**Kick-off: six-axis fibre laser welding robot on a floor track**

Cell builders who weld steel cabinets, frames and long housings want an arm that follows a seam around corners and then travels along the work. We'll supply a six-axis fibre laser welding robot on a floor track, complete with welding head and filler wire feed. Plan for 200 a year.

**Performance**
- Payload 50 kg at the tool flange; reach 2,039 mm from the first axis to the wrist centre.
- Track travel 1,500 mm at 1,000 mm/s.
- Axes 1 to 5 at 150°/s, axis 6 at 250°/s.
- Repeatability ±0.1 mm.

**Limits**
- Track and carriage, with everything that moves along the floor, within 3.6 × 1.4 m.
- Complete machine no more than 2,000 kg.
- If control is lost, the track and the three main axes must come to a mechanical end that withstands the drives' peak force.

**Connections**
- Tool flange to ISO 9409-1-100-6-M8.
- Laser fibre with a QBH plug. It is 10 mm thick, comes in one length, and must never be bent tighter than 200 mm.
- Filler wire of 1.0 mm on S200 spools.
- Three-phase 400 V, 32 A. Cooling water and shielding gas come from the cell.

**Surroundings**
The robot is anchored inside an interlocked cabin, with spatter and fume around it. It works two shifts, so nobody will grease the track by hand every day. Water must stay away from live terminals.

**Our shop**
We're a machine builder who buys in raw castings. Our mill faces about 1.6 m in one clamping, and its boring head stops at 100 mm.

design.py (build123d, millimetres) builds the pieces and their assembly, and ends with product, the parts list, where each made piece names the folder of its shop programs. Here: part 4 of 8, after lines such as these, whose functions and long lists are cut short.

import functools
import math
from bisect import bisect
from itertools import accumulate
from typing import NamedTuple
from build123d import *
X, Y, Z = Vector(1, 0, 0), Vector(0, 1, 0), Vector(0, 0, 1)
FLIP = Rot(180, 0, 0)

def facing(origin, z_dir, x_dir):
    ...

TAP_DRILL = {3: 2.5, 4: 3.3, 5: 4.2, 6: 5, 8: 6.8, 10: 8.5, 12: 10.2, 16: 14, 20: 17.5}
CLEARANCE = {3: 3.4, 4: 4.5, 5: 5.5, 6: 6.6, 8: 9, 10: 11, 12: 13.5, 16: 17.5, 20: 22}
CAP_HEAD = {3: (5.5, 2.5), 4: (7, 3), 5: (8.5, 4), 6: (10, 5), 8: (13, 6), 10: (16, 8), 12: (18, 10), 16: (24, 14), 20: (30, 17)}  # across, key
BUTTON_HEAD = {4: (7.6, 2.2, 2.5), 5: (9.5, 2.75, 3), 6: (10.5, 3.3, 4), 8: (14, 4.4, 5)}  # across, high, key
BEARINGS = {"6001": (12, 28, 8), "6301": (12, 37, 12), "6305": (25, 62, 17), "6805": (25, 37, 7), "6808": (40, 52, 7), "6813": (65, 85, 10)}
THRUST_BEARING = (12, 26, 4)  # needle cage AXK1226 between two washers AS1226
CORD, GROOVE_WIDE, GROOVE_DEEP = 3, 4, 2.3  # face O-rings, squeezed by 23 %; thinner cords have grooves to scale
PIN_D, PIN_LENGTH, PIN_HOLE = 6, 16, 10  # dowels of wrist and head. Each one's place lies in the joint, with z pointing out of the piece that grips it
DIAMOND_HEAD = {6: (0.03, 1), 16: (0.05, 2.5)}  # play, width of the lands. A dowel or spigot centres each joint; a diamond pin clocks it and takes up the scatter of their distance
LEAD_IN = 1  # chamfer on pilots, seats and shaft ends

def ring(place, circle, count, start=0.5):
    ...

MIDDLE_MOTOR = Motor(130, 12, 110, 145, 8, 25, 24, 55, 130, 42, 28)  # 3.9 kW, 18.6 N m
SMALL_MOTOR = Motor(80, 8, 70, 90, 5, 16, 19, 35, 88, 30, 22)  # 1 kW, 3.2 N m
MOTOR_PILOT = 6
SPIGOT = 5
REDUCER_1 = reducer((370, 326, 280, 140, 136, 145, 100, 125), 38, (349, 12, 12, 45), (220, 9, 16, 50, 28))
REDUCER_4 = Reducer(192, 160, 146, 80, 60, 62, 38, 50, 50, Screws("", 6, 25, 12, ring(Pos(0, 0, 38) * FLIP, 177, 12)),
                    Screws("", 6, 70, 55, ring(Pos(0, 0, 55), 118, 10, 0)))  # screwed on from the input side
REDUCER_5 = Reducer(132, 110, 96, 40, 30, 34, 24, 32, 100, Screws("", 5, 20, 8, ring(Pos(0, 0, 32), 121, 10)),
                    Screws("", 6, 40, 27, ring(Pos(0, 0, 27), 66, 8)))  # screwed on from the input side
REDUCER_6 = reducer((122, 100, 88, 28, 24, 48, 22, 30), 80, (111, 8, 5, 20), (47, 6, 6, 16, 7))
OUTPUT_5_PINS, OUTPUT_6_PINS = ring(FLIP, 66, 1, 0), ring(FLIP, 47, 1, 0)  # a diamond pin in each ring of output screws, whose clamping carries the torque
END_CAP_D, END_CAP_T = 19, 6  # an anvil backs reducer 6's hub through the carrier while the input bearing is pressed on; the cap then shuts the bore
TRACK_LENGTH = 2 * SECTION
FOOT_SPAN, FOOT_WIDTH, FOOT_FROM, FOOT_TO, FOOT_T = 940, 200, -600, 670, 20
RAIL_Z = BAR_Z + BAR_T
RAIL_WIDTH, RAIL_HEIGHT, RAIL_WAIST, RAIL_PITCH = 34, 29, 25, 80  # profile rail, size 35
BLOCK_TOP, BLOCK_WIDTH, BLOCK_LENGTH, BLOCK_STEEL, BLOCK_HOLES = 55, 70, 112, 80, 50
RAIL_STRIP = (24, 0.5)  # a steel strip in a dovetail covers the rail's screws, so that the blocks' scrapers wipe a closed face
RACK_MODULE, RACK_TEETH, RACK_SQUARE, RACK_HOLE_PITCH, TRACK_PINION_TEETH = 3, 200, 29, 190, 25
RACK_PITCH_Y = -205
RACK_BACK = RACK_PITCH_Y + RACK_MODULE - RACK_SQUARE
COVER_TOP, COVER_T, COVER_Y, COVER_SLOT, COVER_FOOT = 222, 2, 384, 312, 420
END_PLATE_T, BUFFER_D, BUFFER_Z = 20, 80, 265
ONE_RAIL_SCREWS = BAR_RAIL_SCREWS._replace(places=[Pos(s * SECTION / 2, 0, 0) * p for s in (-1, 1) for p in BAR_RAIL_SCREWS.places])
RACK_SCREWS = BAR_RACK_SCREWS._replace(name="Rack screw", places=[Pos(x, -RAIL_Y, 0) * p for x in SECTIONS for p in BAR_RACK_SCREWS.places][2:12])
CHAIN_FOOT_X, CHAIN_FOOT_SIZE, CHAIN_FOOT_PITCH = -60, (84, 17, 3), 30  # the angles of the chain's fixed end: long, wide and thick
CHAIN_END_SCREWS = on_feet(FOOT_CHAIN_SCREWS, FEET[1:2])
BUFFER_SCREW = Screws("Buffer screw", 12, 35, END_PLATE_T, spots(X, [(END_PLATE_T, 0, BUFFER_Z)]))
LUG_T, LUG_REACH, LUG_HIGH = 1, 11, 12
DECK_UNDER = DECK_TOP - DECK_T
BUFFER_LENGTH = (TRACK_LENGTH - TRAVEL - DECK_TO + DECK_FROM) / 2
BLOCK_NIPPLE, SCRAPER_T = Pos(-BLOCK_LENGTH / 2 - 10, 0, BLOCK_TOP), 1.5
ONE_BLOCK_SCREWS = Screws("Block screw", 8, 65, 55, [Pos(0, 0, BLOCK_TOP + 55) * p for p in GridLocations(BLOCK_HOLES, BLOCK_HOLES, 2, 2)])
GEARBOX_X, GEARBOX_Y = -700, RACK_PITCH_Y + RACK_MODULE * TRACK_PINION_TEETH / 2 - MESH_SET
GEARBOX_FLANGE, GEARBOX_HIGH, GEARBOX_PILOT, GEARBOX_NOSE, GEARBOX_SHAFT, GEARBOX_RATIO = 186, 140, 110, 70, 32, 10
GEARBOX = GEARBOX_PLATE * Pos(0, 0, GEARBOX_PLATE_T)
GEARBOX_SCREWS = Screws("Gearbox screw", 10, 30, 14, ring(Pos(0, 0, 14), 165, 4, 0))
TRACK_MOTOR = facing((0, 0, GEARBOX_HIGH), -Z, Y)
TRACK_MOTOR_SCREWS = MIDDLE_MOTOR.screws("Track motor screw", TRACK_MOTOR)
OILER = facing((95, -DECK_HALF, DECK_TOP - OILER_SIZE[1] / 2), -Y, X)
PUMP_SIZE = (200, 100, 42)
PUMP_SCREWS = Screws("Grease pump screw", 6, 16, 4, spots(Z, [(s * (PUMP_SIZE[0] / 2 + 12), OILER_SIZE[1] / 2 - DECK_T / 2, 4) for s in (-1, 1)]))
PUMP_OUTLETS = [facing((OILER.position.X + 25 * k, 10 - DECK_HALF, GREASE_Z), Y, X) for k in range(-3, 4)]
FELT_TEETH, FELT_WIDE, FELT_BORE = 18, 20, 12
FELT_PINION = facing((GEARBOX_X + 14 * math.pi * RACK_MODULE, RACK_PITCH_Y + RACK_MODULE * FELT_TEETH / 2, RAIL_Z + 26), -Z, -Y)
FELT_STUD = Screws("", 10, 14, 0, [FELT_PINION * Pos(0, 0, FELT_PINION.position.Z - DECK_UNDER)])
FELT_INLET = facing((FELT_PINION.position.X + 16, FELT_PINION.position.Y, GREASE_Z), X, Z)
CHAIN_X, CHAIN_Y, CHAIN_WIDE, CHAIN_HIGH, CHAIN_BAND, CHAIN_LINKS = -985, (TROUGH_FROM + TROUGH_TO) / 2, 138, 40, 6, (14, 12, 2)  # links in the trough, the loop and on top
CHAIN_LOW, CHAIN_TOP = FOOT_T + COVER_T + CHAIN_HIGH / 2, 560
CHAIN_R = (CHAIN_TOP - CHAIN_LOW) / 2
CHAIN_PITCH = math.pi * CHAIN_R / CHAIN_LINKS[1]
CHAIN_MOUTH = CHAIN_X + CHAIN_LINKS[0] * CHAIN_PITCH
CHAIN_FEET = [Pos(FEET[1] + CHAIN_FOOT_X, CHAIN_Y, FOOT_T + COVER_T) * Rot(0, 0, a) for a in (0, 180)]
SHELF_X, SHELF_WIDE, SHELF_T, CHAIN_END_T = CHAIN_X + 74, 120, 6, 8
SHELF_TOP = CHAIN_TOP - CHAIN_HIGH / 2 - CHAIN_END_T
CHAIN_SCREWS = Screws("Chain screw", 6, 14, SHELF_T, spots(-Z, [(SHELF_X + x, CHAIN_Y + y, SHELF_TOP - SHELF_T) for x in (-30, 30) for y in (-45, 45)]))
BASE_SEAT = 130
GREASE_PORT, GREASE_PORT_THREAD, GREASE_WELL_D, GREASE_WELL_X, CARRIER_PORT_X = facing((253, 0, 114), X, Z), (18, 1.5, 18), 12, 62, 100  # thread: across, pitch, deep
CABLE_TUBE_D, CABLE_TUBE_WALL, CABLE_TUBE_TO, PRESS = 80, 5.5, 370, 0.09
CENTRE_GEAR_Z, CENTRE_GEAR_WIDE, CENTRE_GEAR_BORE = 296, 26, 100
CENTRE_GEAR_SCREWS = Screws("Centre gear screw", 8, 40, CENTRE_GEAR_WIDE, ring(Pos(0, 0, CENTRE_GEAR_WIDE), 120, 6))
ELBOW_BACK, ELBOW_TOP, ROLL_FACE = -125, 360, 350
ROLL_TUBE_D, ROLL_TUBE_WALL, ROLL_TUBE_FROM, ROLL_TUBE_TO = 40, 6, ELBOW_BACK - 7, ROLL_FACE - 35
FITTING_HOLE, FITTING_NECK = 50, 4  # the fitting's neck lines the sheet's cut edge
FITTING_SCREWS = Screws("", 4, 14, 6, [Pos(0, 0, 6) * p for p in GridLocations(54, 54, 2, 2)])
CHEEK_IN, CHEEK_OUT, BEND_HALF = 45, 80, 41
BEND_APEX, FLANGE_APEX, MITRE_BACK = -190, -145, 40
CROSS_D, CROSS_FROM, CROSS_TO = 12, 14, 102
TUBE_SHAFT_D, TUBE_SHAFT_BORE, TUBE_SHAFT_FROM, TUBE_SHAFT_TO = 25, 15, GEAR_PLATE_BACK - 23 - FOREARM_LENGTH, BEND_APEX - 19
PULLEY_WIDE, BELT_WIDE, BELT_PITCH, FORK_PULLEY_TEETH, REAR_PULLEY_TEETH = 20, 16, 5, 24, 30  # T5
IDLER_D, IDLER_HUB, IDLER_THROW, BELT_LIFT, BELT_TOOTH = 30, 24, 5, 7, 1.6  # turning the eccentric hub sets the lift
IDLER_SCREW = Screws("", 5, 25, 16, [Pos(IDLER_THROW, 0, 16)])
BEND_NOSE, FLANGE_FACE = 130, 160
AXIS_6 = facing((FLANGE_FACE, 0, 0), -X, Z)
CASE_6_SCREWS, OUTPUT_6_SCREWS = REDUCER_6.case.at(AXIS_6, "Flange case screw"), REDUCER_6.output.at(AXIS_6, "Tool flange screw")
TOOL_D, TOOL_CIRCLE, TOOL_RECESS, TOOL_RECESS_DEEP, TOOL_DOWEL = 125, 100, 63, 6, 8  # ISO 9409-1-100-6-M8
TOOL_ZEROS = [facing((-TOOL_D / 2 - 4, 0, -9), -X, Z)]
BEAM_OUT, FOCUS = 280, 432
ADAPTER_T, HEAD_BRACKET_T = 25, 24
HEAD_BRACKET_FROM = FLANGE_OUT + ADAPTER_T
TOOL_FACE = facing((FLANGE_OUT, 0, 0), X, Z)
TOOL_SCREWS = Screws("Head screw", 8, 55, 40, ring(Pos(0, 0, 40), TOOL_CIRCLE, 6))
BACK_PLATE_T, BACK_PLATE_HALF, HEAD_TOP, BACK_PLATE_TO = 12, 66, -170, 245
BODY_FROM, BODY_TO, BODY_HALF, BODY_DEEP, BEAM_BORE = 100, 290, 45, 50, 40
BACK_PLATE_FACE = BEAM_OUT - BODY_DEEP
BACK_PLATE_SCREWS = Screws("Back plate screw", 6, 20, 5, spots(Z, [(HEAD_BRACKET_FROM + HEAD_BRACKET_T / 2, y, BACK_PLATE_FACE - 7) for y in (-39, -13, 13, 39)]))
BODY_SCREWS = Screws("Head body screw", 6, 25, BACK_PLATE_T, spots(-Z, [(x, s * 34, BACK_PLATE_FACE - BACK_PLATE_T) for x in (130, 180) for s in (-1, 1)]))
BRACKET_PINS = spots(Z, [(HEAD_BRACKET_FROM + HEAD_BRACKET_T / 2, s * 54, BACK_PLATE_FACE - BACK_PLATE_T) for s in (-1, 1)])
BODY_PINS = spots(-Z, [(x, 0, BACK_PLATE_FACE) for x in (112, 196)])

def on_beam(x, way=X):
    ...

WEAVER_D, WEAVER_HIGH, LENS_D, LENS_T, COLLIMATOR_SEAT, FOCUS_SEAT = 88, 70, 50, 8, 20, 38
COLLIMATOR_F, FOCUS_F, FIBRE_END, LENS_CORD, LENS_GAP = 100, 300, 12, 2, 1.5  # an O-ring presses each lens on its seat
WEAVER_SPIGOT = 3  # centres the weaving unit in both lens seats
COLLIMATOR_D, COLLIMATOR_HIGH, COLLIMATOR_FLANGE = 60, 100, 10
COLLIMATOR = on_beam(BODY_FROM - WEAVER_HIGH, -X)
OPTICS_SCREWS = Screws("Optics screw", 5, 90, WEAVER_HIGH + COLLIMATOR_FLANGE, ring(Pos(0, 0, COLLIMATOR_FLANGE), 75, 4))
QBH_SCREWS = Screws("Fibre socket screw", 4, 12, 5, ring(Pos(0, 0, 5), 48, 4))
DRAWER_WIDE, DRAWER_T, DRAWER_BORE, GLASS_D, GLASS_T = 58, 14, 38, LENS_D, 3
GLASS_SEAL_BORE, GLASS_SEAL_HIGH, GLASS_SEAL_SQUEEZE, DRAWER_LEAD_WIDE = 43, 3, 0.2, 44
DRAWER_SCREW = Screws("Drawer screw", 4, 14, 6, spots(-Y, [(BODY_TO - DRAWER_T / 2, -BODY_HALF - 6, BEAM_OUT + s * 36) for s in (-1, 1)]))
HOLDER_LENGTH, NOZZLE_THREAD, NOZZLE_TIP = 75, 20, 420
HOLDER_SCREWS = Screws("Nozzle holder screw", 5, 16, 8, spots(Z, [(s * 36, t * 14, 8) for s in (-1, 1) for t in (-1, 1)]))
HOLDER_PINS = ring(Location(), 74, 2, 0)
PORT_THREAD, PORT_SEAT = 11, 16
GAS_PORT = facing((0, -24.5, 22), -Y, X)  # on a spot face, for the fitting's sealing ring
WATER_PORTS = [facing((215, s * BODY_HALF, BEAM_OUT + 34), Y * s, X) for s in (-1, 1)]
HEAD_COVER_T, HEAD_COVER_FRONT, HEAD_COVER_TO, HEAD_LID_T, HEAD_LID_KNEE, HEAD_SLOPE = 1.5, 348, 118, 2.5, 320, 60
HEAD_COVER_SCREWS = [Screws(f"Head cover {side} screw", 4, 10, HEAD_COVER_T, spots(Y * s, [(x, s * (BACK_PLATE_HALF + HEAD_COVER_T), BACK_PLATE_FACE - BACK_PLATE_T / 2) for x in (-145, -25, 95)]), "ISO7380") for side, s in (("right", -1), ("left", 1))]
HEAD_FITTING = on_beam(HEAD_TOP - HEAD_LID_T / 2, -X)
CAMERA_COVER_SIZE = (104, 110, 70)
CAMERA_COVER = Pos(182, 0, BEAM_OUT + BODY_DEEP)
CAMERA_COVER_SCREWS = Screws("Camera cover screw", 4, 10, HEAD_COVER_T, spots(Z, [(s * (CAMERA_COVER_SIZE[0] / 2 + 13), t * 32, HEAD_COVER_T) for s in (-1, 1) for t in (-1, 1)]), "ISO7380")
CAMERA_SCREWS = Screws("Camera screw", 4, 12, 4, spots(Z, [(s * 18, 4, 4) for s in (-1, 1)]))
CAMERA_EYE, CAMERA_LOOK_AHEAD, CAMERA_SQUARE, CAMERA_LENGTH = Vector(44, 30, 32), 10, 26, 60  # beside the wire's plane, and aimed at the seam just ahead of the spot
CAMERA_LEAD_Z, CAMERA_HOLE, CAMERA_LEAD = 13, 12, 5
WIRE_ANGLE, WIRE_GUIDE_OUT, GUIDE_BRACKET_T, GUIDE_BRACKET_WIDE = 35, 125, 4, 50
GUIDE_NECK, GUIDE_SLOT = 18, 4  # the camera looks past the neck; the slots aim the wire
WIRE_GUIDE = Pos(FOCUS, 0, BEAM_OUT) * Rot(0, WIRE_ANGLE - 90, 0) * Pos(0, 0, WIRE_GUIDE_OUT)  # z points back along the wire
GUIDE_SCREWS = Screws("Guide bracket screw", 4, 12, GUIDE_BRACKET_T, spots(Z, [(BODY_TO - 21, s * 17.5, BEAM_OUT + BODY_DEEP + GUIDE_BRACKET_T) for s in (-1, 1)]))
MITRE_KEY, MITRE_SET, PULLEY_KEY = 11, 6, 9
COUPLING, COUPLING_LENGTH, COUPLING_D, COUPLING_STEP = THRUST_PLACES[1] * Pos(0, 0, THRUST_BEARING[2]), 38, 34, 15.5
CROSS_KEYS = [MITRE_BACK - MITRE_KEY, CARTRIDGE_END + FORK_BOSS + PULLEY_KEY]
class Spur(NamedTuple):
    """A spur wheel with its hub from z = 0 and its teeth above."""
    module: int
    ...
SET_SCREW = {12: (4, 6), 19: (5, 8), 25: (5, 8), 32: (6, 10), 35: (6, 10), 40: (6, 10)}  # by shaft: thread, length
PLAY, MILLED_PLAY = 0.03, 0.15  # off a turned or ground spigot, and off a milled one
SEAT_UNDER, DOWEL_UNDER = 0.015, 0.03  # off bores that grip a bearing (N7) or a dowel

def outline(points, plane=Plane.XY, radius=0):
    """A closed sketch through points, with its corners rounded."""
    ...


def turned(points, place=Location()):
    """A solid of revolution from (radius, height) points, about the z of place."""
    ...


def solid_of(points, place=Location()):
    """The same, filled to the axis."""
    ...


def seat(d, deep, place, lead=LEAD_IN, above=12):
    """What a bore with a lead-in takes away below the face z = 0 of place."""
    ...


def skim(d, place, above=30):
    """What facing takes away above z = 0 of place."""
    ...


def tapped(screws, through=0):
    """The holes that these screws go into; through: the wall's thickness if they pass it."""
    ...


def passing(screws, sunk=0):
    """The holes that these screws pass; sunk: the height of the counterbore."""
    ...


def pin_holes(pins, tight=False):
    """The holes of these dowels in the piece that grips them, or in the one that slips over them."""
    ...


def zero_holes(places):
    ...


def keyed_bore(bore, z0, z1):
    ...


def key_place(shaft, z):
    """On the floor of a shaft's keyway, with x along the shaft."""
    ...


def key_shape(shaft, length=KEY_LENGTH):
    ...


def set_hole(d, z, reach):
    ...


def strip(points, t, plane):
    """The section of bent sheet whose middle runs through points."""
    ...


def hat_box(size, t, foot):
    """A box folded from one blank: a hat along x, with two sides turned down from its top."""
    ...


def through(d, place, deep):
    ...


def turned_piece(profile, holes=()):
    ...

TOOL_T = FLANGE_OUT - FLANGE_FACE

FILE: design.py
TOOL_FLANGE_PROFILE = [(REDUCER_6.spigot_d / 2, 1 - TOOL_T), (REDUCER_6.spigot_d / 2 + 1, -TOOL_T), (TOOL_D / 2 - 4, -TOOL_T), (TOOL_D / 2, 4 - TOOL_T), (TOOL_D / 2, -1), (TOOL_D / 2 - 1, 0),
                       (TOOL_RECESS / 2 + 1, 0), (TOOL_RECESS / 2, -1), (TOOL_RECESS / 2, -TOOL_RECESS_DEEP), (REDUCER_6.spigot_d / 2, -TOOL_RECESS_DEEP)]
DOWEL_HOLE = Pos(TOOL_CIRCLE / 2, 0, 60)


TOOL_PINS = [TOOL_FACE.inverse() * AXIS_6 * p for p in OUTPUT_6_PINS]


def make_tool_flange():
    pins = [through(TOOL_DOWEL, DOWEL_HOLE, 90), *[through(PIN_D, p * FLIP, TOOL_T) for p in TOOL_PINS]]
    return turned_piece(TOOL_FLANGE_PROFILE, passing(OUTPUT_6_SCREWS.at(TOOL_FACE.inverse()), 8) + tapped(TOOL_SCREWS, TOOL_T) + pins + zero_holes(TOOL_ZEROS))


# ================================================================ welding head
BRACKET_PILOT = 40
ADAPTER_PROFILE = [(12, -5), (TOOL_RECESS / 2 - 1, -5), ((TOOL_RECESS - PLAY) / 2, -4), ((TOOL_RECESS - PLAY) / 2, 0), (58, 0), (59, 1), (59, ADAPTER_T - 1), (58, ADAPTER_T),
                   ((BRACKET_PILOT - PLAY) / 2, ADAPTER_T), ((BRACKET_PILOT - PLAY) / 2, ADAPTER_T + 4), (BRACKET_PILOT / 2 - 1, ADAPTER_T + 5), (12, ADAPTER_T + 5)]


def make_adapter():
    return turned_piece(ADAPTER_PROFILE, passing(TOOL_SCREWS) + [through(TOOL_DOWEL - DOWEL_UNDER, DOWEL_HOLE, 90)])


def make_head_bracket():
    reach, face = BACK_PLATE_FACE - BACK_PLATE_T, facing((HEAD_BRACKET_FROM, 0, 0), -X, Z)
    with BuildPart() as bracket:
        with BuildSketch(Plane.YZ.offset(HEAD_BRACKET_FROM)):
            Circle(TOOL_D / 2)
            Rectangle(TOOL_D, reach, align=(Align.CENTER, Align.MIN))
            with Locations((0, 130)):
                RectangleRounded(70, 100, 20, mode=Mode.SUBTRACT)
        extrude(amount=HEAD_BRACKET_T)
        add([seat(BRACKET_PILOT, HEAD_BRACKET_T + 1, face), through(TOOL_DOWEL, TOOL_FACE * DOWEL_HOLE, 90)], mode=Mode.SUBTRACT)
        add(passing(TOOL_SCREWS.at(TOOL_FACE), 10) + tapped(BACK_PLATE_SCREWS) + pin_holes(BRACKET_PINS, True), mode=Mode.SUBTRACT)
    return bracket.part


def make_back_plate():
    with BuildPart() as plate:
        with BuildSketch(Plane.XY.offset(BACK_PLATE_FACE - BACK_PLATE_T)), Locations(((HEAD_TOP + BACK_PLATE_TO) / 2, 0)):
            RectangleRounded(BACK_PLATE_TO - HEAD_TOP, 2 * BACK_PLATE_HALF, 6)
        extrude(amount=BACK_PLATE_T)
        add(passing(BACK_PLATE_SCREWS, 8) + passing(BODY_SCREWS) + [h for s in HEAD_COVER_SCREWS for h in tapped(s)], mode=Mode.SUBTRACT)
        add([through(PIN_D, p * FLIP, BACK_PLATE_T) for p in BRACKET_PINS + BODY_PINS], mode=Mode.SUBTRACT)
    return plate.part


DRAWER_ROOF = on_beam(BODY_TO - DRAWER_T)


def make_head_body():
    with BuildPart() as block:
        with Locations((BODY_FROM, -BODY_HALF, BACK_PLATE_FACE)):
            Box(BODY_TO - BODY_FROM, 2 * BODY_HALF, 2 * BODY_DEEP, align=Align.MIN)
        with Locations((BODY_TO, 0, BEAM_OUT)):  # the way of the cover glass drawer
            Box(2 * DRAWER_T, 4 * BODY_HALF, DRAWER_WIDE, mode=Mode.SUBTRACT)
        with BuildSketch(Plane(DRAWER_ROOF)), Locations((0, BODY_HALF + 2)):  # the lead-in at its mouth
            SlotCenterToCenter(DRAWER_LEAD_WIDE, 2 * (LEAD_IN + 2))
        extrude(amount=2 * LEAD_IN, dir=-X, taper=45, mode=Mode.SUBTRACT)
        add([seat(LENS_D + 0.1, FOCUS_SEAT, on_beam(BODY_FROM, -X), 0.5), seat(BEAM_BORE, BODY_TO - BODY_FROM, DRAWER_ROOF, 0.5, 1)], mode=Mode.SUBTRACT)
        add([through(TAP_DRILL[8], WATER_PORTS[0], 2 * BODY_HALF)] + [skim(8, p * Pos(0, 0, -PORT_THREAD)) for p in WATER_PORTS], mode=Mode.SUBTRACT)
        screws = BODY_SCREWS, OPTICS_SCREWS.at(COLLIMATOR), HOLDER_SCREWS.at(on_beam(BODY_TO)), DRAWER_SCREW, CAMERA_COVER_SCREWS.at(CAMERA_COVER), CAMERA_SCREWS.at(CAMERA_COVER), GUIDE_SCREWS
        add([h for s in screws for h in tapped(s)] + pin_holes(BODY_PINS + [on_beam(BODY_TO) * p for p in HOLDER_PINS], True), mode=Mode.SUBTRACT)
    return block.part


COLLIMATOR_PROFILE = [(LENS_D / 2 + 0.55, 0), (WEAVER_D / 2, 0), (WEAVER_D / 2, COLLIMATOR_FLANGE), (COLLIMATOR_D / 2, COLLIMATOR_FLANGE), (COLLIMATOR_D / 2, COLLIMATOR_HIGH - 1), (COLLIMATOR_D / 2 - 1, COLLIMATOR_HIGH),
                      (11, COLLIMATOR_HIGH), (11, COLLIMATOR_HIGH - 20), (BEAM_BORE / 2, COLLIMATOR_HIGH - 40), (BEAM_BORE / 2, COLLIMATOR_SEAT), (LENS_D / 2 + 0.05, COLLIMATOR_SEAT), (LENS_D / 2 + 0.05, 0.5)]
LENS_RING_PROFILE, FOCUS_SPACER_PROFILE = ([(22, 0), (LENS_D / 2 - 0.5, 0), (LENS_D / 2, 0.5), (LENS_D / 2, long), (22, long)] for long in (deep - LENS_T - LENS_GAP - WEAVER_SPIGOT for deep in (COLLIMATOR_SEAT, FOCUS_SEAT)))
NOZZLE_PITCH, NOZZLE_STUB = 1.5, 14
HOLDER_PROFILE = [(18, 0), (BODY_HALF, 0), (BODY_HALF, 8), (26, 8), (26, 40), (16, HOLDER_LENGTH), (NOZZLE_THREAD / 2, HOLDER_LENGTH), (NOZZLE_THREAD / 2, HOLDER_LENGTH - 20), (18, 36)]
NOZZLE_LENGTH = NOZZLE_TIP - BODY_TO - HOLDER_LENGTH
NOZZLE_PROFILE = [(6, -NOZZLE_STUB), (NOZZLE_THREAD / 2 - 1.2, -NOZZLE_STUB), (NOZZLE_THREAD / 2, 1.2 - NOZZLE_STUB), (NOZZLE_THREAD / 2, -3), (8.7, -3), (8.7, 0), (13, 0), (13, 16), (11, 18), (11, NOZZLE_LENGTH - 24), (4, NOZZLE_LENGTH),
                  (3, NOZZLE_LENGTH), (3, NOZZLE_LENGTH - 22), (6, NOZZLE_LENGTH - 23.8)]


def make_collimator_tube():
    return turned_piece(COLLIMATOR_PROFILE, passing(OPTICS_SCREWS) + tapped(QBH_SCREWS.at(Pos(0, 0, COLLIMATOR_HIGH))))


def make_lens_ring():
    return turned_piece(LENS_RING_PROFILE)


def make_focus_spacer():
    return turned_piece(FOCUS_SPACER_PROFILE)


def make_nozzle_holder():
    return turned_piece(HOLDER_PROFILE, passing(HOLDER_SCREWS) + [through(8, GAS_PORT, 9), skim(PORT_SEAT, GAS_PORT, 3)] + [through(PIN_D, p * FLIP, HOLDER_SCREWS.grip) for p in HOLDER_PINS])


def make_nozzle():
    return turned_piece(NOZZLE_PROFILE)


COVER_GLASS = on_beam(BODY_TO - DRAWER_T + GLASS_SEAL_HIGH + GLASS_T, -X)


def make_drawer():
    top, half = on_beam(BODY_TO - DRAWER_T + 0.1, -X), DRAWER_WIDE / 2 - 0.1
    with BuildPart() as drawer:
        with BuildSketch(Plane.YZ.offset(top.position.X)), Locations((0, BEAM_OUT)):
            Rectangle(2 * BODY_HALF, 2 * half)
            with Locations((-BODY_HALF - 3, 0)):
                Rectangle(6, 86)
            with Locations([(4 - BODY_HALF, s * half) for s in (-1, 1)]):  # reliefs, so that the head seats
                Circle(4, mode=Mode.SUBTRACT)
        extrude(amount=DRAWER_T - 0.1)
        add([skim(GLASS_D + 0.1, COVER_GLASS), through(DRAWER_BORE, top, DRAWER_T)] + passing(DRAWER_SCREW), mode=Mode.SUBTRACT)
    return drawer.part

HEAD_LID_LINE = [(HEAD_TOP, BACK_PLATE_FACE + 0.5), (HEAD_TOP, HEAD_LID_KNEE), (HEAD_TOP + HEAD_SLOPE - 1, HEAD_COVER_FRONT - 2.5)]


def make_head_cover():
    t, low, start = HEAD_COVER_T, BACK_PLATE_FACE - BACK_PLATE_T, HEAD_TOP + HEAD_SLOPE
    y = BACK_PLATE_HALF + t / 2
    with BuildPart() as cover:
        extrude(strip([(-y, low), (-y, HEAD_COVER_FRONT), (y, HEAD_COVER_FRONT), (y, low)], t, Plane.YZ.offset(start)), amount=HEAD_COVER_TO - start, dir=X)
        for s in (-1, 1):
            extrude(outline([(start, low), (start, HEAD_COVER_FRONT - 3), HEAD_LID_LINE[1], (HEAD_TOP, low)], Plane.XZ.offset(s * y)), amount=t / 2, both=True)
        add([h for s in HEAD_COVER_SCREWS for h in passing(s)], mode=Mode.SUBTRACT)
    return cover.part


def make_head_lid():
    with BuildPart() as lid:
        extrude(strip(HEAD_LID_LINE, HEAD_LID_T, Plane.XZ), amount=BACK_PLATE_HALF, both=True)
        add([through(FITTING_HOLE, HEAD_FITTING, HEAD_LID_T)] + passing(FITTING_SCREWS.at(HEAD_FITTING * Pos(0, 0, -HEAD_LID_T))), mode=Mode.SUBTRACT)
    return lid.part


def make_camera_cover():
    with BuildPart() as cover:
        add(hat_box(CAMERA_COVER_SIZE, HEAD_COVER_T, 23))
        add(passing(CAMERA_COVER_SCREWS), mode=Mode.SUBTRACT)
        holes = (1, 30, CAMERA_EYE.Y - 1, CAMERA_EYE.Z - 3), (-1, CAMERA_HOLE, 0, CAMERA_LEAD_Z)
        add([through(d, facing((s * (CAMERA_COVER_SIZE[0] + HEAD_COVER_T) / 2, y, z), X * s, Z), HEAD_COVER_T) for s, d, y, z in holes], mode=Mode.SUBTRACT)
    return cover.part


def make_guide_bracket():
    t, z = GUIDE_BRACKET_T, BEAM_OUT + BODY_DEEP + GUIDE_BRACKET_T / 2
    eye, way = (WIRE_GUIDE * Pos(0, 0, t / 2)).position, Plane(WIRE_GUIDE).x_dir
    knee, tip = eye - way * ((eye.Z - z) / way.Z), eye + way * 14
    with BuildPart() as bracket:
        extrude(strip([(BODY_TO - 30, z), (knee.X, z), (tip.X, tip.Z)], t, Plane.XZ), amount=GUIDE_NECK / 2, both=True)
        with BuildSketch(Plane.XY.offset(z)):
            with Locations((BODY_TO - 30, 0)):
                Rectangle(20, GUIDE_BRACKET_WIDE, align=(Align.MIN, Align.CENTER))
        extrude(amount=t / 2, both=True)
        with BuildSketch(Plane(WIRE_GUIDE)):
            SlotCenterToCenter(GUIDE_SLOT, CLEARANCE[6], rotation=90)
        extrude(amount=2 * t, both=True, mode=Mode.SUBTRACT)
        with BuildSketch(Plane.XY.offset(z)), Locations([(p.position.X, p.position.Y) for p in GUIDE_SCREWS.places]):
            SlotCenterToCenter(GUIDE_SLOT, CLEARANCE[GUIDE_SCREWS.d])
        extrude(amount=t, both=True, mode=Mode.SUBTRACT)
    return bracket.part


# ================================================================ bought parts
@functools.cache
def make_screw(standard, d, length):
    r, tip = d / 2, [(d / 2 - 0.6, -length), (d / 2, 0.6 - length)]
    with BuildPart() as screw:
        if standard == "ISO4017":
            add(solid_of([*tip, (r, 0)]))
            with BuildSketch():
                RegularPolygon(0.75 * d, 6, major_radius=False)
            extrude(amount=0.625 * d)
        else:
            across, high, key = BUTTON_HEAD[d] if standard == "ISO7380" else (CAP_HEAD[d][0], d, CAP_HEAD[d][1])
            crown = [(across / 2, 0.15 * high), (0.45 * across, 0.4 * high), (0.2 * across + 0.3, high)] if standard == "ISO7380" else [(across / 2, 0.9 * high), (0.44 * across, high)]
            add(solid_of([*tip, (r, 0), (across / 2, 0), *crown]))
            with BuildSketch(Plane.XY.offset(high)):
                RegularPolygon(key / 2, 6, major_radius=False)
            extrude(amount=-0.55 * high, mode=Mode.SUBTRACT)
    return screw.part


def screws_in(frame, *sets):
    return [frame * p * make_screw(s.standard, s.d, s.length) for s in sets for p in s.places]


@functools.cache
def make_set_screw(bore):
    d, length = SET_SCREW[bore]
    with BuildPart() as screw:
        add(solid_of([(0.38 * d, -length), (d / 2, 0.12 * d - length), (d / 2, 0)]))
        with BuildSketch():
            RegularPolygon(d / 4, 6, major_radius=False)
        extrude(amount=-0.4 * length, mode=Mode.SUBTRACT)
    return screw.part


def hexagon_part(across, high, bore=0, stud=0, stud_d=0, bore_deep=0):
    with BuildPart() as part:
        with BuildSketch():
            RegularPolygon(across / 2, 6, major_radius=False)
        extrude(amount=high)
        if stud:
            add(solid_of([(stud_d / 2 - 0.5, -stud), (stud_d / 2, 0.5 - stud), (stud_d / 2, 0)]))
        if bore:
            add(through(bore, Pos(0, 0, high), bore_deep or high + stud), mode=Mode.SUBTRACT)
    return part.part


def sleeve(bore, d, length):
    return turned_piece([(bore / 2, 0), (d / 2, 0), (d / 2, length), (bore / 2, length)])


def stub(d, length, place):
    """A nipple or plug whose end is the origin of place."""
    return solid_of([(d / 2, -length), (d / 2, 0)], place)


def dowel(d, length):
    return turned_piece([(0, 0), (0.4 * d, 0), (d / 2, 0.1 * d), (d / 2, length - 0.1 * d), (0.4 * d, length), (0, length)])


def diamond_pin(d, length):
    """A round shank below z = 0, and above it a head that bears on two lands, toward +y and -y."""
    play, land = DIAMOND_HEAD[d]
    r, half, lead = (d - play) / 2, length / 2, 0.1 * d
    with BuildPart() as pin:
        revolve(outline([(0, -half), (d / 2 - lead, -half), (d / 2, lead - half), (d / 2, 0), (r, 0), (r, half - lead), (r - lead, half), (0, half)], Plane.XZ), Axis.Z)
        for s in (-1, 1):
            relief = [(land / 2, -r), (0.35 * d, 0), (land / 2, r), (d, r), (d, -r)]
            extrude(outline([(s * x, y) for x, y in relief]), amount=half, dir=Z, mode=Mode.SUBTRACT)
    return pin.part


@functools.cache
def bearing_rings(name):
    bore, d, wide = BEARINGS[name]
    a, b = bore / 2 + 0.16 * (d - bore), bore / 2 + 0.28 * (d - bore)
    race = lambda g: [(a + g, wide), (a + g, 0.75 * wide + g), (b + g, 0.6 * wide + g), (b + g, 0.4 * wide - g), (a + g, 0.25 * wide - g), (a + g, 0)]
    return turned_piece([(bore / 2, 0), (bore / 2, wide), *race(0)]), turned_piece([(d / 2, 0), (d / 2, wide), (b, wide), (b, wide - 0.3), (a + 0.04, wide - 0.3), *race(0.04)[1:-1], (a + 0.04, 0.3), (b, 0.3), (b, 0)])


def ring_groove(d, cord=CORD):
    """For a face O-ring of this mean diameter, above z = 0."""
    half, deep = GROOVE_WIDE / 2 * cord / CORD, GROOVE_DEEP * cord / CORD
    return turned([(d / 2 - half, 0), (d / 2 + half, 0), (d / 2 + half, deep), (d / 2 - half, deep)])


def o_ring(d, z=GROOVE_DEEP - CORD / 2, cord=CORD):
    with BuildPart() as seal:
        with Locations((0, 0, z)):
            Torus(d / 2, cord / 2)
    return seal.part


def motor_ring(m):
    return o_ring(m.ring_d, (GROOVE_DEEP / CORD - 0.5) * m.cord, m.cord)


def thrust_washers():
    (bore, d, high), r = THRUST_BEARING, sum(THRUST_BEARING[:2]) / 4
    race = lambda g: [(d / 2, 1 + g), (r + 2 + g, 1 + g), (r + 1.5 + g, high - 1 + g), (r - 1.5 - g, high - 1 + g), (r - 2 - g, 1 + g), ((bore + 0.05) / 2, 1 + g)]
    return turned_piece([((bore + 0.05) / 2, 0), (d / 2, 0), *race(0)]), turned_piece([((bore + 0.05) / 2, high), (d / 2, high), *race(0.03)])


def octagon_bar(across, z0, z1):
    with BuildPart() as prism:
        with BuildSketch(Plane.XY.offset(z0)):
            RegularPolygon(across / 2, 8, major_radius=False, rotation=22.5)
        extrude(amount=z1 - z0)
        fillet(prism.edges().filter_by(Axis.Z), across / 12)
    return prism.part


def motor_socket(m):
    """Where the motor's power cable is plugged in."""
    return facing((0.62 * m.square, 0, -m.stator - m.brake / 2), X, Z)


def encoder_socket(m):
    return facing((0.47 * m.square, 0, m.encoder / 2 - m.length), X, Z)


@functools.cache
def motor_parts(m):
    """Stator, rotor, brake and encoder."""
    a, r, drum, tail = m.square, m.shaft / 2, 0.25 * m.square, -m.stator - m.brake
    with BuildPart() as stator:
        with BuildSketch():
            RectangleRounded(a, a, 0.16 * a)
        extrude(amount=-m.flange)
        add(octagon_bar(a - 4, -m.stator, -m.flange))
        add(solid_of([((m.pilot - PLAY) / 2, 0), ((m.pilot - PLAY) / 2, MOTOR_PILOT - 1), (m.pilot / 2 - 1, MOTOR_PILOT)]))
        add(solid_of([(r + 0.03, -m.stator), (r + 0.03, 11.95 - m.stator), (drum + 0.6, 11.95 - m.stator), (drum + 0.6, -m.flange - 3.95), (r + 0.03, -m.flange - 3.95), (r + 0.03, MOTOR_PILOT)]), mode=Mode.SUBTRACT)
        add(passing(m.screws("", Location())._replace(d=max(m.screw, 6))) + [FLIP * ring_groove(m.ring_d, m.cord)], mode=Mode.SUBTRACT)
    with BuildPart() as rotor:
        disc = -m.stator - 8
        add(solid_of([(4, tail - 8), (4, tail + 1), (r, tail + 1), (r, disc - 5), (0.3 * a, disc - 5), (0.3 * a, disc), (r, disc), (r, 12 - m.stator), (drum, 12 - m.stator), (drum, -m.flange - 4), (r, -m.flange - 4),
                      (r, m.shaft_length - 1), (r - 1, m.shaft_length)]))
        add(key_place(m.shaft, 0.6 * m.shaft_length) * key_shape(m.shaft, 0.62 * m.shaft_length))
    with BuildPart() as brake:
        add(octagon_bar(a - 6, tail, -m.stator))
        add(solid_of([(0.12 * a, -0.2 * a), (0.12 * a, -0.08 * a), (0.1 * a, -0.08 * a), (0.1 * a, 0)], motor_socket(m)))
        add(solid_of([(r + 0.5, tail), (r + 0.5, disc - 5.3), (0.3 * a + 1, disc - 5.3), (0.3 * a + 1, disc + 0.3), (r + 0.5, disc + 0.3), (r + 0.5, -m.stator)]), mode=Mode.SUBTRACT)
    with BuildPart() as encoder:
        add(solid_of([(0.32 * a, -m.length), (0.36 * a, 0.04 * a - m.length), (0.36 * a, tail)]))
        add(solid_of([(7, -0.15 * a), (7, 0)], encoder_socket(m)))
        add(solid_of([(4.3, tail - 9), (4.3, tail)]), mode=Mode.SUBTRACT)
    return stator.part, rotor.part, brake.part, encoder.part


def waist(u, gap):
    """Where case and carrier meet: the pin ring lies between the two main bearings."""
    r, deep = u.output_d / 2 + gap, 0.04 * u.output_d
    return [(r, 0.38 * u.length + gap), (r - deep, 0.38 * u.length + gap), (r - deep, 0.62 * u.length - gap), (r, 0.62 * u.length - gap)]


def collar(u, start, gap):
    """The input hub's outside."""
    r, z = u.hub_d / 2 + gap, 0.72 * u.length
    return [(r, start - gap), (r, z - gap), (1.15 * r, z - gap), (1.15 * r, 0.86 * u.length + gap), (r, 0.86 * u.length + gap)]


def output_ring_d(u):
    """Inside the ring of output screws, so that no screw hole passes it by."""
    return u.spigot_d + (10 if u is REDUCER_5 else 20)


CASE_RING_Z, FROM_INPUT_SIDE = 7, (REDUCER_4, REDUCER_5)


def case_ring(u):
    """Seals the grease room where the case enters its housing. That of reducer 5 borders on none."""
    return o_ring(u.body_d - PLAY - 2 * GROOVE_DEEP + CORD, u.flange_to + CASE_RING_Z)


def reducer_case(u, ports=()):
    r, body_r, nose, end = u.output_d / 2 + 0.04, (u.body_d - PLAY) / 2, 6 if u.length < 100 else 8, u.length
    groove = [(body_r - deep, u.flange_to + CASE_RING_Z + s * GROOVE_WIDE / 2) for deep, s in ((0, -1), (GROOVE_DEEP, -1), (GROOVE_DEEP, 1), (0, 1))] * (u is not REDUCER_5)
    shield = [(u.hub_d / 2 + 0.5, end), (u.hub_d / 2 + 0.5, end - 3), (r, end - 3)] if u.length > 100 else [(r, end)]
    return turned_piece([(r, nose), (body_r - 1, nose), (body_r, nose + 1), (body_r, u.flange_from), (u.flange_d / 2, u.flange_from), (u.flange_d / 2, u.flange_to), (body_r, u.flange_to), *groove, (body_r, end - 1), (body_r - 1, end), *shield,
                         *waist(u, 0.04)[::-1]], [*passing(u.case), *ports])


def reducer_carrier(u, hub_from, bore=0, pins=(), ports=()):
    r, spigot, end = u.output_d / 2, (u.spigot_d - PLAY) / 2, u.length - (4 if u.length > 100 else 1)
    return turned_piece([(bore / 2, -SPIGOT), (spigot - 1, -SPIGOT), (spigot, 1 - SPIGOT), (spigot, 0), (r - 1, 0), (r, 1), *waist(u, 0), (r, end), (u.hub_d / 2 + 0.04, end), *collar(u, hub_from, 0.04)[::-1], (bore / 2, hub_from - 0.04)],
                        (passing(u.output, 8) if u in FROM_INPUT_SIDE else tapped(u.output)) + [ring_groove(output_ring_d(u))] * (u is not REDUCER_6) + pin_holes(pins, True) + list(ports))


def reducer_hub(u, start, rest, bore=0, holes=(), key=None):
    with BuildPart() as hub:
        add(turned_piece([(bore / 2, start), *collar(u, start, 0), *rest, (bore / 2, rest[-1][1])], holes))
        if key:
            add(key_place(CROSS_D, key) * key_shape(CROSS_D), mode=Mode.SUBTRACT)
    return hub.part


GEAR_SEAT_1, HUB_5_KEY, HUB_6_KEY = CENTRE_GEAR_Z - BASE_SEAT, CROSS_KEYS[1] - BEND_HALF, FLANGE_FACE - CROSS_KEYS[0]


def reducer_1_parts():
    u, spigot, bore = REDUCER_1, (CENTRE_GEAR_BORE - PLAY) / 2, CABLE_TUBE_D + 4
    low, high = Vector(GREASE_WELL_X - 4, 0, -SPIGOT), Vector(CARRIER_PORT_X, 0, u.length)
    passage = solid_of([(5, -3), (5, (high - low).length)], facing(low, high - low, Y))
    windows = [through(24, p, 3) for p in ring(Pos(0, 0, u.length), 2 * CARRIER_PORT_X, 8)]
    return reducer_case(u, windows), reducer_carrier(u, 50, bore, ports=[passage]), reducer_hub(u, 50, [(u.hub_d / 2, GEAR_SEAT_1), (spigot, GEAR_SEAT_1), (spigot, GEAR_SEAT_1 + 10)], bore, tapped(CENTRE_GEAR_SCREWS.at(Pos(0, 0, GEAR_SEAT_1))))


def coaxial_reducer_parts(u, motor, motor_face):
    end = motor_face - 20
    return reducer_case(u), reducer_carrier(u, 40), reducer_hub(u, 40, [(u.hub_d / 2, end)], holes=[keyed_bore(motor.shaft, motor_face - motor.shaft_length - 2, end)])


def reducer_4_parts():
    u, bore = REDUCER_4, TUBE_SHAFT_D + 5
    return reducer_case(u), reducer_carrier(u, 20, bore), reducer_hub(u, 20, [(u.hub_d / 2, u.length + 15)], bore, [keyed_bore(ROLL_TUBE_D, ROLL_FACE - ROLL_TUBE_TO - 1, u.length + 15)])


def reducer_5_parts():
    u, r = REDUCER_5, CROSS_D / 2
    return reducer_case(u), reducer_carrier(u, 8, pins=OUTPUT_5_PINS), reducer_hub(u, 8, [(u.hub_d / 2, u.length), (r, u.length), (r, CROSS_TO - BEND_HALF)], key=HUB_5_KEY)


def reducer_6_parts():
    u, r, step = REDUCER_6, CROSS_D / 2, FLANGE_FACE - MITRE_BACK - BEARINGS["6301"][2]
    return reducer_case(u), reducer_carrier(u, 16, END_CAP_D, OUTPUT_6_PINS), reducer_hub(u, 16, [(u.hub_d / 2, u.length), (8, u.length), (8, step), (r, step), (r, FLANGE_FACE - CROSS_FROM)], key=HUB_6_KEY)


def make_end_cap():
    r, wall = END_CAP_D / 2, 1.5
    return turned_piece([(0, 0), (r, 0), (r, END_CAP_T - 0.5), (r - 0.5, END_CAP_T), (r - wall, END_CAP_T), (r - wall, wall), (0, wall)])


def gearbox_parts():
    """Case, output shaft and input hub of the track's planetary gearbox."""
    m, r, pilot, tip = MIDDLE_MOTOR, GEARBOX_SHAFT / 2, (GEARBOX_PILOT - PLAY) / 2, RAIL_Z + 3 - GEARBOX.position.Z
    carrier = lambda g: [(r + g, -25 - g), (44 + g, -25 - g), (44 + g, 45 + g)]
    sun = lambda g: [(20 + g, 45.2), (20 + g, 60 - g), (30 + g, 60 - g), (30 + g, 72 + g), (20 + g, 72 + g)]
    with BuildPart() as case:
        add(solid_of([(pilot - 1, -GEARBOX_NOSE), (pilot, 1 - GEARBOX_NOSE), (pilot, 0), (GEARBOX_FLANGE / 2, 0), (GEARBOX_FLANGE / 2, 14), (60, 14), (60, GEARBOX_HIGH - 30)]))
        with BuildSketch(Plane.XY.offset(GEARBOX_HIGH)):
            RectangleRounded(m.square, m.square, 0.16 * m.square)
        extrude(amount=-30)
        add(solid_of([(r + 0.04, -GEARBOX_NOSE), *carrier(0.04), (20.04, 45.04), *sun(0.04)[1:], (20.04, GEARBOX_HIGH - 8), (m.pilot / 2, GEARBOX_HIGH - 8), (m.pilot / 2, GEARBOX_HIGH)]), mode=Mode.SUBTRACT)
        add(passing(GEARBOX_SCREWS) + tapped(TRACK_MOTOR_SCREWS), mode=Mode.SUBTRACT)
    with BuildPart() as shaft:
        add(solid_of([(r - 1, tip), (r, tip + 1), *carrier(0)]))
        add(key_place(GEARBOX_SHAFT, tip + 24) * key_shape(GEARBOX_SHAFT, 40))
    with BuildPart() as hub:
        add(solid_of([*sun(0), (20, GEARBOX_HIGH - 12)]))
        add(TRACK_MOTOR * keyed_bore(m.shaft, 0, m.shaft_length + 2), mode=Mode.SUBTRACT)
    return case.part, shaft.part, hub.part


def rail_section(play):
    w, n, h = RAIL_WIDTH / 2 + play, RAIL_WAIST / 2 + play, RAIL_HEIGHT
    side = [(w, -play), (w, 0.45 * h), (n, 0.58 * h), (n, 0.68 * h), (w, 0.8 * h), (w, 0.95 * h + play), (w - 1.5, h + play)]
    return side + [(-y, z) for y, z in side[::-1]]


def strip_section(play):
    (wide, t), top = RAIL_STRIP, RAIL_Z + RAIL_HEIGHT
    return outline([(s * (wide / 2 - lean + play), z) for s, lean, z in ((-1, 0, top - t), (1, 0, top - t), (1, t, top), (-1, t, top))], Plane.YZ)


def make_rail():
    with BuildPart() as rail:
        extrude(outline([(y, z + RAIL_Z) for y, z in rail_section(0)], Plane.YZ), amount=TRACK_LENGTH / 2 - 2, both=True)
        extrude(strip_section(0.02), amount=TRACK_LENGTH / 2, both=True, mode=Mode.SUBTRACT)
        add(passing(ONE_RAIL_SCREWS, 13), mode=Mode.SUBTRACT)
    return rail.part


def make_rail_strip():
    with BuildPart() as band:
        extrude(strip_section(0), amount=TRACK_LENGTH / 2, both=True)
    return band.part


def make_block():
    with BuildPart() as block:
        with Locations((0, 0, 7.5)):
            Box(BLOCK_STEEL, BLOCK_WIDTH, BLOCK_TOP - 7.5, align=(Align.CENTER, Align.CENTER, Align.MIN))
            Box(BLOCK_LENGTH, BLOCK_WIDTH - 2, BLOCK_TOP - 10, align=(Align.CENTER, Align.CENTER, Align.MIN))
            Box(BLOCK_LENGTH + 2 * SCRAPER_T, BLOCK_WIDTH - 8, BLOCK_TOP - 22, align=(Align.CENTER, Align.CENTER, Align.MIN))  # steel scrapers against spatter
        add([stub(8, 14, BLOCK_NIPPLE), stub(7, 14, BLOCK_NIPPLE * facing((0, 0, -9), -X, Z))])  # its grease elbow
        extrude(outline(rail_section(0.05), Plane.YZ), amount=BLOCK_LENGTH, both=True, mode=Mode.SUBTRACT)
        add(tapped(ONE_BLOCK_SCREWS), mode=Mode.SUBTRACT)
    return block.part


def make_rack():
    m, p, flank = RACK_MODULE, math.pi * RACK_MODULE, math.tan(math.radians(20))
    start, back = GEARBOX_X - 14 * p, RACK_BACK
    tooth = [(p / 2 + s * (p / 4 - 0.03 - h * flank), RACK_PITCH_Y + h) for s, h in ((-1, -1.25 * m), (-1, m), (1, m), (1, -1.25 * m))]
    end, root = start + RACK_TEETH * p, tooth[0][1]
    with BuildPart() as rack:
        extrude(Face(Wire.make_polygon([(end, root), (end, back), (start, back), (start, root), *[(start + k * p + x, y) for k in range(RACK_TEETH) for x, y in tooth]])).moved(Pos(0, 0, RAIL_Z)), amount=RACK_SQUARE, dir=Z)
        add(passing(RACK_SCREWS, 12), mode=Mode.SUBTRACT)
    return rack.part


FELT_SIZE, FELT_DROP = Spur(RACK_MODULE, FELT_TEETH, FELT_WIDE, 0, 0, FELT_BORE), DECK_UNDER - FELT_PINION.position.Z


def make_felt_spindle():
    """Grease comes in at its side and leaves inside the felt pinion."""
    r = FELT_BORE / 2 - 0.05
    with BuildPart() as spindle:
        add(Pos(0, 0, -FELT_DROP) * hexagon_part(19, FELT_DROP - 0.1, stud=FELT_STUD.length, stud_d=FELT_STUD.d))
        add(solid_of([(r, -1), (r, FELT_WIDE + 0.1), (9, FELT_WIDE + 0.1), (9, FELT_WIDE + 3)]))
        add(stub(8, 12, FELT_PINION.inverse() * FELT_INLET))
    return spindle.part


def make_grease_pump():
    with BuildPart() as pump:
        add(Pos(0, 12, 0) * eared_box(PUMP_SIZE, PUMP_SCREWS.at(Pos(0, -12, 0)), 8))
        add([stub(8, 12, OILER.inverse() * p) for p in PUMP_OUTLETS])
    return pump.part


def make_buffer():
    return turned_piece([(0, 0), (BUFFER_D / 2, 0), (BUFFER_D / 2, 15 - BUFFER_LENGTH), (BUFFER_D / 2 - 10, -BUFFER_LENGTH), (0, -BUFFER_LENGTH)], tapped(BUFFER_SCREW._replace(places=[Pos(0, 0, END_PLATE_T)])))


@functools.cache
def mitre_gear(size):
    """Straight bevel wheel for 1:1, with a tooth on +x. The apex lies at MITRE_BACK."""
    m, r, apex = size.module, size.module * size.teeth / 2, Vector(0, 0, MITRE_BACK)
    toe, up, pitch = 1 - size.face / (r * math.sqrt(2)), Vector(1, 0, 1).normalized(), Vector(r, 0, MITRE_BACK - r)
    flank = [(-1.5, 0.98), (-0.5, 0.86), (0, 0.725), (0.5, 0.54), (0.95, 0.31)]  # height and half width, in modules
    heel = [pitch + up * (h * m) + Y * (s * w * m) for s, side in ((1, flank), (-1, flank[::-1])) for h, w in side]
    tooth = Solid.make_loft([Wire.make_polygon([apex + (p - apex) * f for p in heel]) for f in (0.999, toe + 0.001)], ruled=True)
    root = pitch - up * (1.25 * m)
    under, front, boss = root - up * m, apex + (root - apex) * toe, size.bore * 0.7
    inner = apex + (under - apex) * toe
    with BuildPart() as gear:
        add(solid_of([(boss, 0), (boss, 1), (size.hub_d / 2, 1), (size.hub_d / 2, under.Z), (under.X, under.Z), (root.X, root.Z), (front.X, front.Z), (inner.X + 0.3 * m, inner.Z + 0.3 * m)]))
        add([Rot(0, 0, 360 * k / size.teeth) * tooth for k in range(size.teeth)])
        add([keyed_bore(size.bore, 0, MITRE_BACK), set_hole(SET_SCREW[size.bore][0], MITRE_SET, size.hub_d / 2 + 1)], mode=Mode.SUBTRACT)
    return gear.part


def pitch_radius(count):
    return count * BELT_PITCH / (2 * math.pi)


@functools.cache
def pulley(count, bore, boss, flange=2.5):
    r, top = pitch_radius(count) - 0.45, boss + PULLEY_WIDE
    with BuildPart() as wheel:
        rim = 1.5 if flange else 0
        tread = [(r + flange, boss), (r + flange, boss + rim), (r, boss + rim), (r, top - rim), (r + flange, top - rim), (r + flange, top)] if flange else [(r, boss), (r, top)]
        add(solid_of([(0.66 * bore, 0), (0.66 * bore, boss), *tread]))
        with BuildSketch(Plane.XY.offset(boss + rim)), PolarLocations(0, count):
            Polygon((r - 1.4, -1), (r + 0.3, -1.7), (r + 0.3, 1.7), (r - 1.4, 1), align=None)
        extrude(amount=PULLEY_WIDE - 2 * rim, mode=Mode.SUBTRACT)
        add([keyed_bore(bore, 0, top), set_hole(SET_SCREW[bore][0], boss + PULLEY_WIDE / 2, r + 1)], mode=Mode.SUBTRACT)
    return wheel.part


def belt(count, centres, idler=0):
    """A T5 belt round two like pulleys, at the origin and on +x. An idler at this x lifts its upper run."""
    r = pitch_radius(count)
    half = math.pi * r + centres

    def spot(s, h):
        side, s = divmod(s + math.pi * r / 2, half)
        p = Vector(-(r + h) * math.sin(s / r), -(r + h) * math.cos(s / r)) if s < math.pi * r else Vector(s - math.pi * r, r + h)
        lift = max(min(p.X / idler, (centres - p.X) / (centres - idler)), 0) * BELT_LIFT if idler else 0
        return Vector(centres, 0) - p if side % 2 else p + Y * lift

    inside = [spot(k * BELT_PITCH + u, h) for k in range(round(2 * half / BELT_PITCH)) for u, h in ((-1.3, -0.42), (-0.9, -BELT_TOOTH), (0.9, -BELT_TOOTH), (1.3, -0.42))]
    with BuildPart() as loop:
        with BuildSketch():
            with Locations((centres / 2, 0)):
                SlotCenterToCenter(centres, 2 * r + 1.2)
            if idler:
                Polygon((0, 0), (centres, 0), (centres, r + 0.6), (idler, r + 0.6 + BELT_LIFT), (0, r + 0.6), align=None)
        extrude(amount=BELT_WIDE / 2, both=True)
        extrude(Face(Wire.make_polygon(inside)), amount=BELT_WIDE, both=True, mode=Mode.SUBTRACT)
    return loop.part


def idler_parts():
    r, low, high = IDLER_HUB / 2, 3, IDLER_SCREW.grip + 5
    race = lambda g: [(r + g, low), (r + g, 9 - g), (r + 1.5 + g, 9 - g), (r + 1.5 + g, 15 + g), (r + g, 15 + g), (r + g, high)]
    hub = turned_piece([(0, 0), (r, 0), *race(0)[1:], (0, high)], passing(IDLER_SCREW, 6) + [through(3, Pos(-7, 0, high), 5)])
    return hub, turned_piece([(IDLER_D / 2, high), (IDLER_D / 2, low), *race(0.04)])


def make_chain():
    """The cable chain: two bands of links with bars across, a comb to tie the lines to at its lower end, and the end bracket that is screwed to the carriage."""
    low, loop, top = CHAIN_LINKS
    half, band = CHAIN_HIGH / 2, CHAIN_WIDE / 2 - CHAIN_BAND
    with BuildLine() as path:
        Line((CHAIN_X + low * CHAIN_PITCH, CHAIN_LOW), (CHAIN_X, CHAIN_LOW))
        ThreePointArc((CHAIN_X, CHAIN_LOW), (CHAIN_X - CHAIN_R, CHAIN_LOW + CHAIN_R), (CHAIN_X, CHAIN_TOP))
        Line((CHAIN_X, CHAIN_TOP), (CHAIN_X + top * CHAIN_PITCH, CHAIN_TOP))
    middle, count, plane = path.wire(), low + loop + top, Plane.XZ.offset(-CHAIN_Y)
    at = lambda k: Plane(middle @ (k / count), middle % (k / count), Z).location
    with BuildPart() as chain:
        with BuildSketch(plane):
            with Locations([at(k + 0.5) for k in range(count)]):
                RectangleRounded(CHAIN_PITCH + 12, CHAIN_HIGH, 14)
        extrude(amount=CHAIN_WIDE / 2, both=True)
        with Locations((CHAIN_X, CHAIN_Y, CHAIN_LOW)):
            Box(TRACK_LENGTH, 2 * band, 2 * CHAIN_TOP + CHAIN_HIGH, mode=Mode.SUBTRACT)
        with BuildSketch(plane), Locations([at(k + 0.5) for k in range(count)]), Locations((0, half - 2), (0, 2 - half)):
            Rectangle(20, 4)
        extrude(amount=band, both=True)
        with Locations((CHAIN_MOUTH - CHAIN_PITCH / 2, CHAIN_Y, CHAIN_LOW - half + 2)), GridLocations(0, 15, 1, 8):
            Box(CHAIN_PITCH / 2, 8, 4, align=(Align.MIN, Align.CENTER, Align.CENTER))
        with Locations((SHELF_X, CHAIN_Y, SHELF_TOP)):
            Box(90, CHAIN_WIDE, CHAIN_END_T, align=(Align.CENTER, Align.CENTER, Align.MIN))
        add(tapped(CHAIN_SCREWS, CHAIN_END_T - 1), mode=Mode.SUBTRACT)
        split(bisect_by=Plane.XY.offset(FOOT_T + COVER_T))
    return chain.part


def make_chain_foot():
    """One angle of the chain's fixed end. Its cheek hangs on the last link's pin as the next link would."""
    (long, wide, t), side = CHAIN_FOOT_SIZE, CHAIN_WIDE / 2
    with BuildPart() as angle:
        with BuildSketch(Plane.XZ.offset(-side)), Locations((0, CHAIN_HIGH / 2)):
            RectangleRounded(long, CHAIN_HIGH, 10)
        extrude(amount=-t)
        with Locations((0, side, 0)):
            Box(long - 20, wide, t, align=(Align.CENTER, Align.MIN, Align.MIN))
        add(passing(CHAIN_END_SCREWS.at(CHAIN_FEET[0].inverse())), mode=Mode.SUBTRACT)
    return angle.part


def make_lug():
    """A ring terminal with its barrel bent up."""
    with BuildPart() as lug:
        with BuildSketch():
            with Locations((LUG_REACH / 2, 0)):
                SlotCenterToCenter(LUG_REACH, 10)
            Circle(2.65, mode=Mode.SUBTRACT)
        extrude(amount=-LUG_T)
        add(solid_of([(3, 0), (3, LUG_HIGH)], Pos(LUG_REACH, 0, 0)))
    return lug.part


def make_edge_ring():
    r = (CABLE_TUBE_D + 1) / 2 - CABLE_TUBE_WALL + 0.2
    return turned_piece([(r - 3, -10), (r - 1, -10), (r, -9), (r, 0), (r + 3.5, 0), (r + 3.5, 3), (r, 3), (r - 2, 2), (r - 3, 0)])


def make_coupling():
    return turned_piece([(0, 0), (COUPLING_D / 2, 0), (COUPLING_D / 2, COUPLING_LENGTH), (0, COUPLING_LENGTH)],
                        [keyed_bore(CROSS_D, 0, COUPLING_STEP), keyed_bore(SMALL_MOTOR.shaft, COUPLING_STEP, COUPLING_LENGTH), set_hole(SET_SCREW[CROSS_D][0], 8, COUPLING_D)])


def shaft_seal(shaft, d, t):
    """Its open side, z = 0, faces the grease."""
    r, lip = d / 2 + 0.1, shaft / 2 - 0.3
    return turned_piece([(r, 0), (r, t), (lip + 2, t), (lip + 2, 5), (lip, 3), (lip, 2), (lip + 3, 1), (lip + 4, t - 3), (r - 2, t - 3), (r - 2, 0)])


def slim_seal(shaft, d, t):
    """The same, where the section is 5 mm or less."""
    r, lip, wall = d / 2 + 0.05, shaft / 2 - 0.1, (d - shaft) / 8
    return turned_piece([(r, 0), (r, t), (lip + wall, t), (lip, 0.4 * t), (lip, 0.25 * t), (lip + wall, 0.15 * t), (lip + 2 * wall, 0.7 * t), (r - wall, 0.7 * t), (r - wall, 0)])

def make_plug():
    with BuildPart() as plug:
        add(solid_of([(4.4, -8), (5, -7.4), (5, 0), (7, 0), (7, 3)]))
        with BuildSketch(Plane.XY.offset(3)):
            RegularPolygon(2.5, 6, major_radius=False)
        extrude(amount=-5, mode=Mode.SUBTRACT)
    return plug.part


def make_wrist_plug():
    with BuildPart() as plug:
        add(solid_of([(4.4, -11), (5, -10.4), (5, -3)]))
        with BuildSketch(Plane.XY.offset(-3)):
            RegularPolygon(2.5, 6, major_radius=False)
        extrude(amount=-4, mode=Mode.SUBTRACT)
    return plug.part


def make_drain_plug():
    r = GREASE_PORT_THREAD[0] / 2
    with BuildPart() as plug:
        add(solid_of([(r - 0.9, -14), (r, -13.1), (r, -4)]))
        with BuildSketch(Plane.XY.offset(-4)):
            RegularPolygon(4, 6, major_radius=False)
        extrude(amount=-5, mode=Mode.SUBTRACT)
    return plug.part
